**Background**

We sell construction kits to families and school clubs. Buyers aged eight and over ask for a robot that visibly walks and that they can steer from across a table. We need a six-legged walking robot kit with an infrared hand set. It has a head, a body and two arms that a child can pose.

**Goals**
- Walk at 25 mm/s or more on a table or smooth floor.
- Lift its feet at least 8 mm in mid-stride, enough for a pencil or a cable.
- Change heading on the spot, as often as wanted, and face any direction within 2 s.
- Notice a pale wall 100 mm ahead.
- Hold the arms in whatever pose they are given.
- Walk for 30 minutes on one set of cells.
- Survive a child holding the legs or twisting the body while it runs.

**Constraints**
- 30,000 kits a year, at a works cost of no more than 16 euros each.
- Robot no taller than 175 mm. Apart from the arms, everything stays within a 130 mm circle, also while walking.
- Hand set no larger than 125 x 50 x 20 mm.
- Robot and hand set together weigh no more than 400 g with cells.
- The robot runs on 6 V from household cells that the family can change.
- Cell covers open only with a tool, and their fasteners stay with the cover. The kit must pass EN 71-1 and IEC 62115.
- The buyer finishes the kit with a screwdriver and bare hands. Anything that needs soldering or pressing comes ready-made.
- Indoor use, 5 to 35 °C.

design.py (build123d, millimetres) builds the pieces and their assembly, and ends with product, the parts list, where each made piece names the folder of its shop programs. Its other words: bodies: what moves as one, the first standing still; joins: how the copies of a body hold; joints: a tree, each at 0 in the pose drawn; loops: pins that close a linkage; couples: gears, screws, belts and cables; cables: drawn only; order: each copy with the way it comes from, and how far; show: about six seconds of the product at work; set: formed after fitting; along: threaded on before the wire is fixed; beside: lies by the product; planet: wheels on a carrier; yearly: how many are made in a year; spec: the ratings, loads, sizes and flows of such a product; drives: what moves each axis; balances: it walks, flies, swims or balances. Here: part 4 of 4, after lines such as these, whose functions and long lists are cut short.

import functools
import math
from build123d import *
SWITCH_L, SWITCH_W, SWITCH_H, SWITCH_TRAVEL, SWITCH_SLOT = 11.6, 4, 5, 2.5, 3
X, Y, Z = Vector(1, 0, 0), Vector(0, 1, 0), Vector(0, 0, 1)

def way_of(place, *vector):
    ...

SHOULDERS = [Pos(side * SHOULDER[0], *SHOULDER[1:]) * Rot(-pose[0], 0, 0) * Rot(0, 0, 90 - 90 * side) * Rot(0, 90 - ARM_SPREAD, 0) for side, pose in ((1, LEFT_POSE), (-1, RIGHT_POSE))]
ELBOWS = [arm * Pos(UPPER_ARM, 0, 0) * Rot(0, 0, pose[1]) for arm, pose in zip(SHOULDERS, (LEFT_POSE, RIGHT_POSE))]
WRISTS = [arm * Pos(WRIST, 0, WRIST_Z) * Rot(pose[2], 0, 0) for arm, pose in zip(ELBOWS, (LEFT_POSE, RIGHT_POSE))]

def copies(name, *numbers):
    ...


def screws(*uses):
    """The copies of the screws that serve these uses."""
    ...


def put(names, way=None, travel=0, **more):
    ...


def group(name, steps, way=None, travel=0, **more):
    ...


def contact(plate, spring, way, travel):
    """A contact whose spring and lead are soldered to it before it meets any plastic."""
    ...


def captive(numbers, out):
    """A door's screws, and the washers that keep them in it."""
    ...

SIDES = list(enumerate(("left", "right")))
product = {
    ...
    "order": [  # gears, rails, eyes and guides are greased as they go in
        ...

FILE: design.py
        *[step for k, side in SIDES for step in group(f"{side} arm", [
            put(f"Upper arm-{k + 1}"), put(f"Shoulder joint-{k + 1}", way_of(SHOULDERS[k], 0, 0, -1), 12),
            put(f"Arm O-ring-{k + 3}", way_of(ELBOWS[k], 0, 0, 1), 8), put(f"Forearm-{k + 1}", way_of(ELBOWS[k], 0, 0, 1), 12),
            put(f"Wrist O-ring-{k + 1}", way_of(WRISTS[k], 1, 0, 0), 5), put(f"Hand-{k + 1}", way_of(WRISTS[k], 1, 0, 0), 8)], X * (-1) ** k, 20)],
        *group("hand set", [
            put("Hand set bottom-1"), put(copies("Insert", 3, 4), -Z, 12), *contact("Terminal-3", 5, Z, 15), put("Terminal-4", Z, 15), *contact("Bridge-4", 6, Z, 15),
            put("Hand set board-1", Z, 14), put("Keypad-1", Z, 10), put("Hand set top-1", Z, 16), put(screws("set"), -Z, 16), put(copies("Cell", 5, 6), -Z, 15),
            *group("hand set door", [put("Hand set door-1"), *captive((3, 4), -Z)], -Z, 12)], Z, 20),
    ],
    "show": [
        {"move": {"power": SWITCH_TRAVEL}, "seconds": 0.3}, {"light": True, "seconds": 0.3},
        {"move": {"walk": 1080}, "seconds": 1.6, "steady": True},
        {"move": {"waist": 90}, "seconds": 0.6},
        {"move": {"walk": 2160}, "seconds": 1.6, "steady": True},
        {"move": {"waist": 0}, "seconds": 0.6},
        {"move": {"left shoulder": 35, "right shoulder": -35, "left elbow": 40, "right elbow": -40, "left wrist": 90, "right wrist": 90}, "seconds": 1},
    ],
    "spec": {"size": [None, None, 157], "grams": 330, "volts": 6},  # mass estimated: 280 g of robot and 50 g of hand set
}
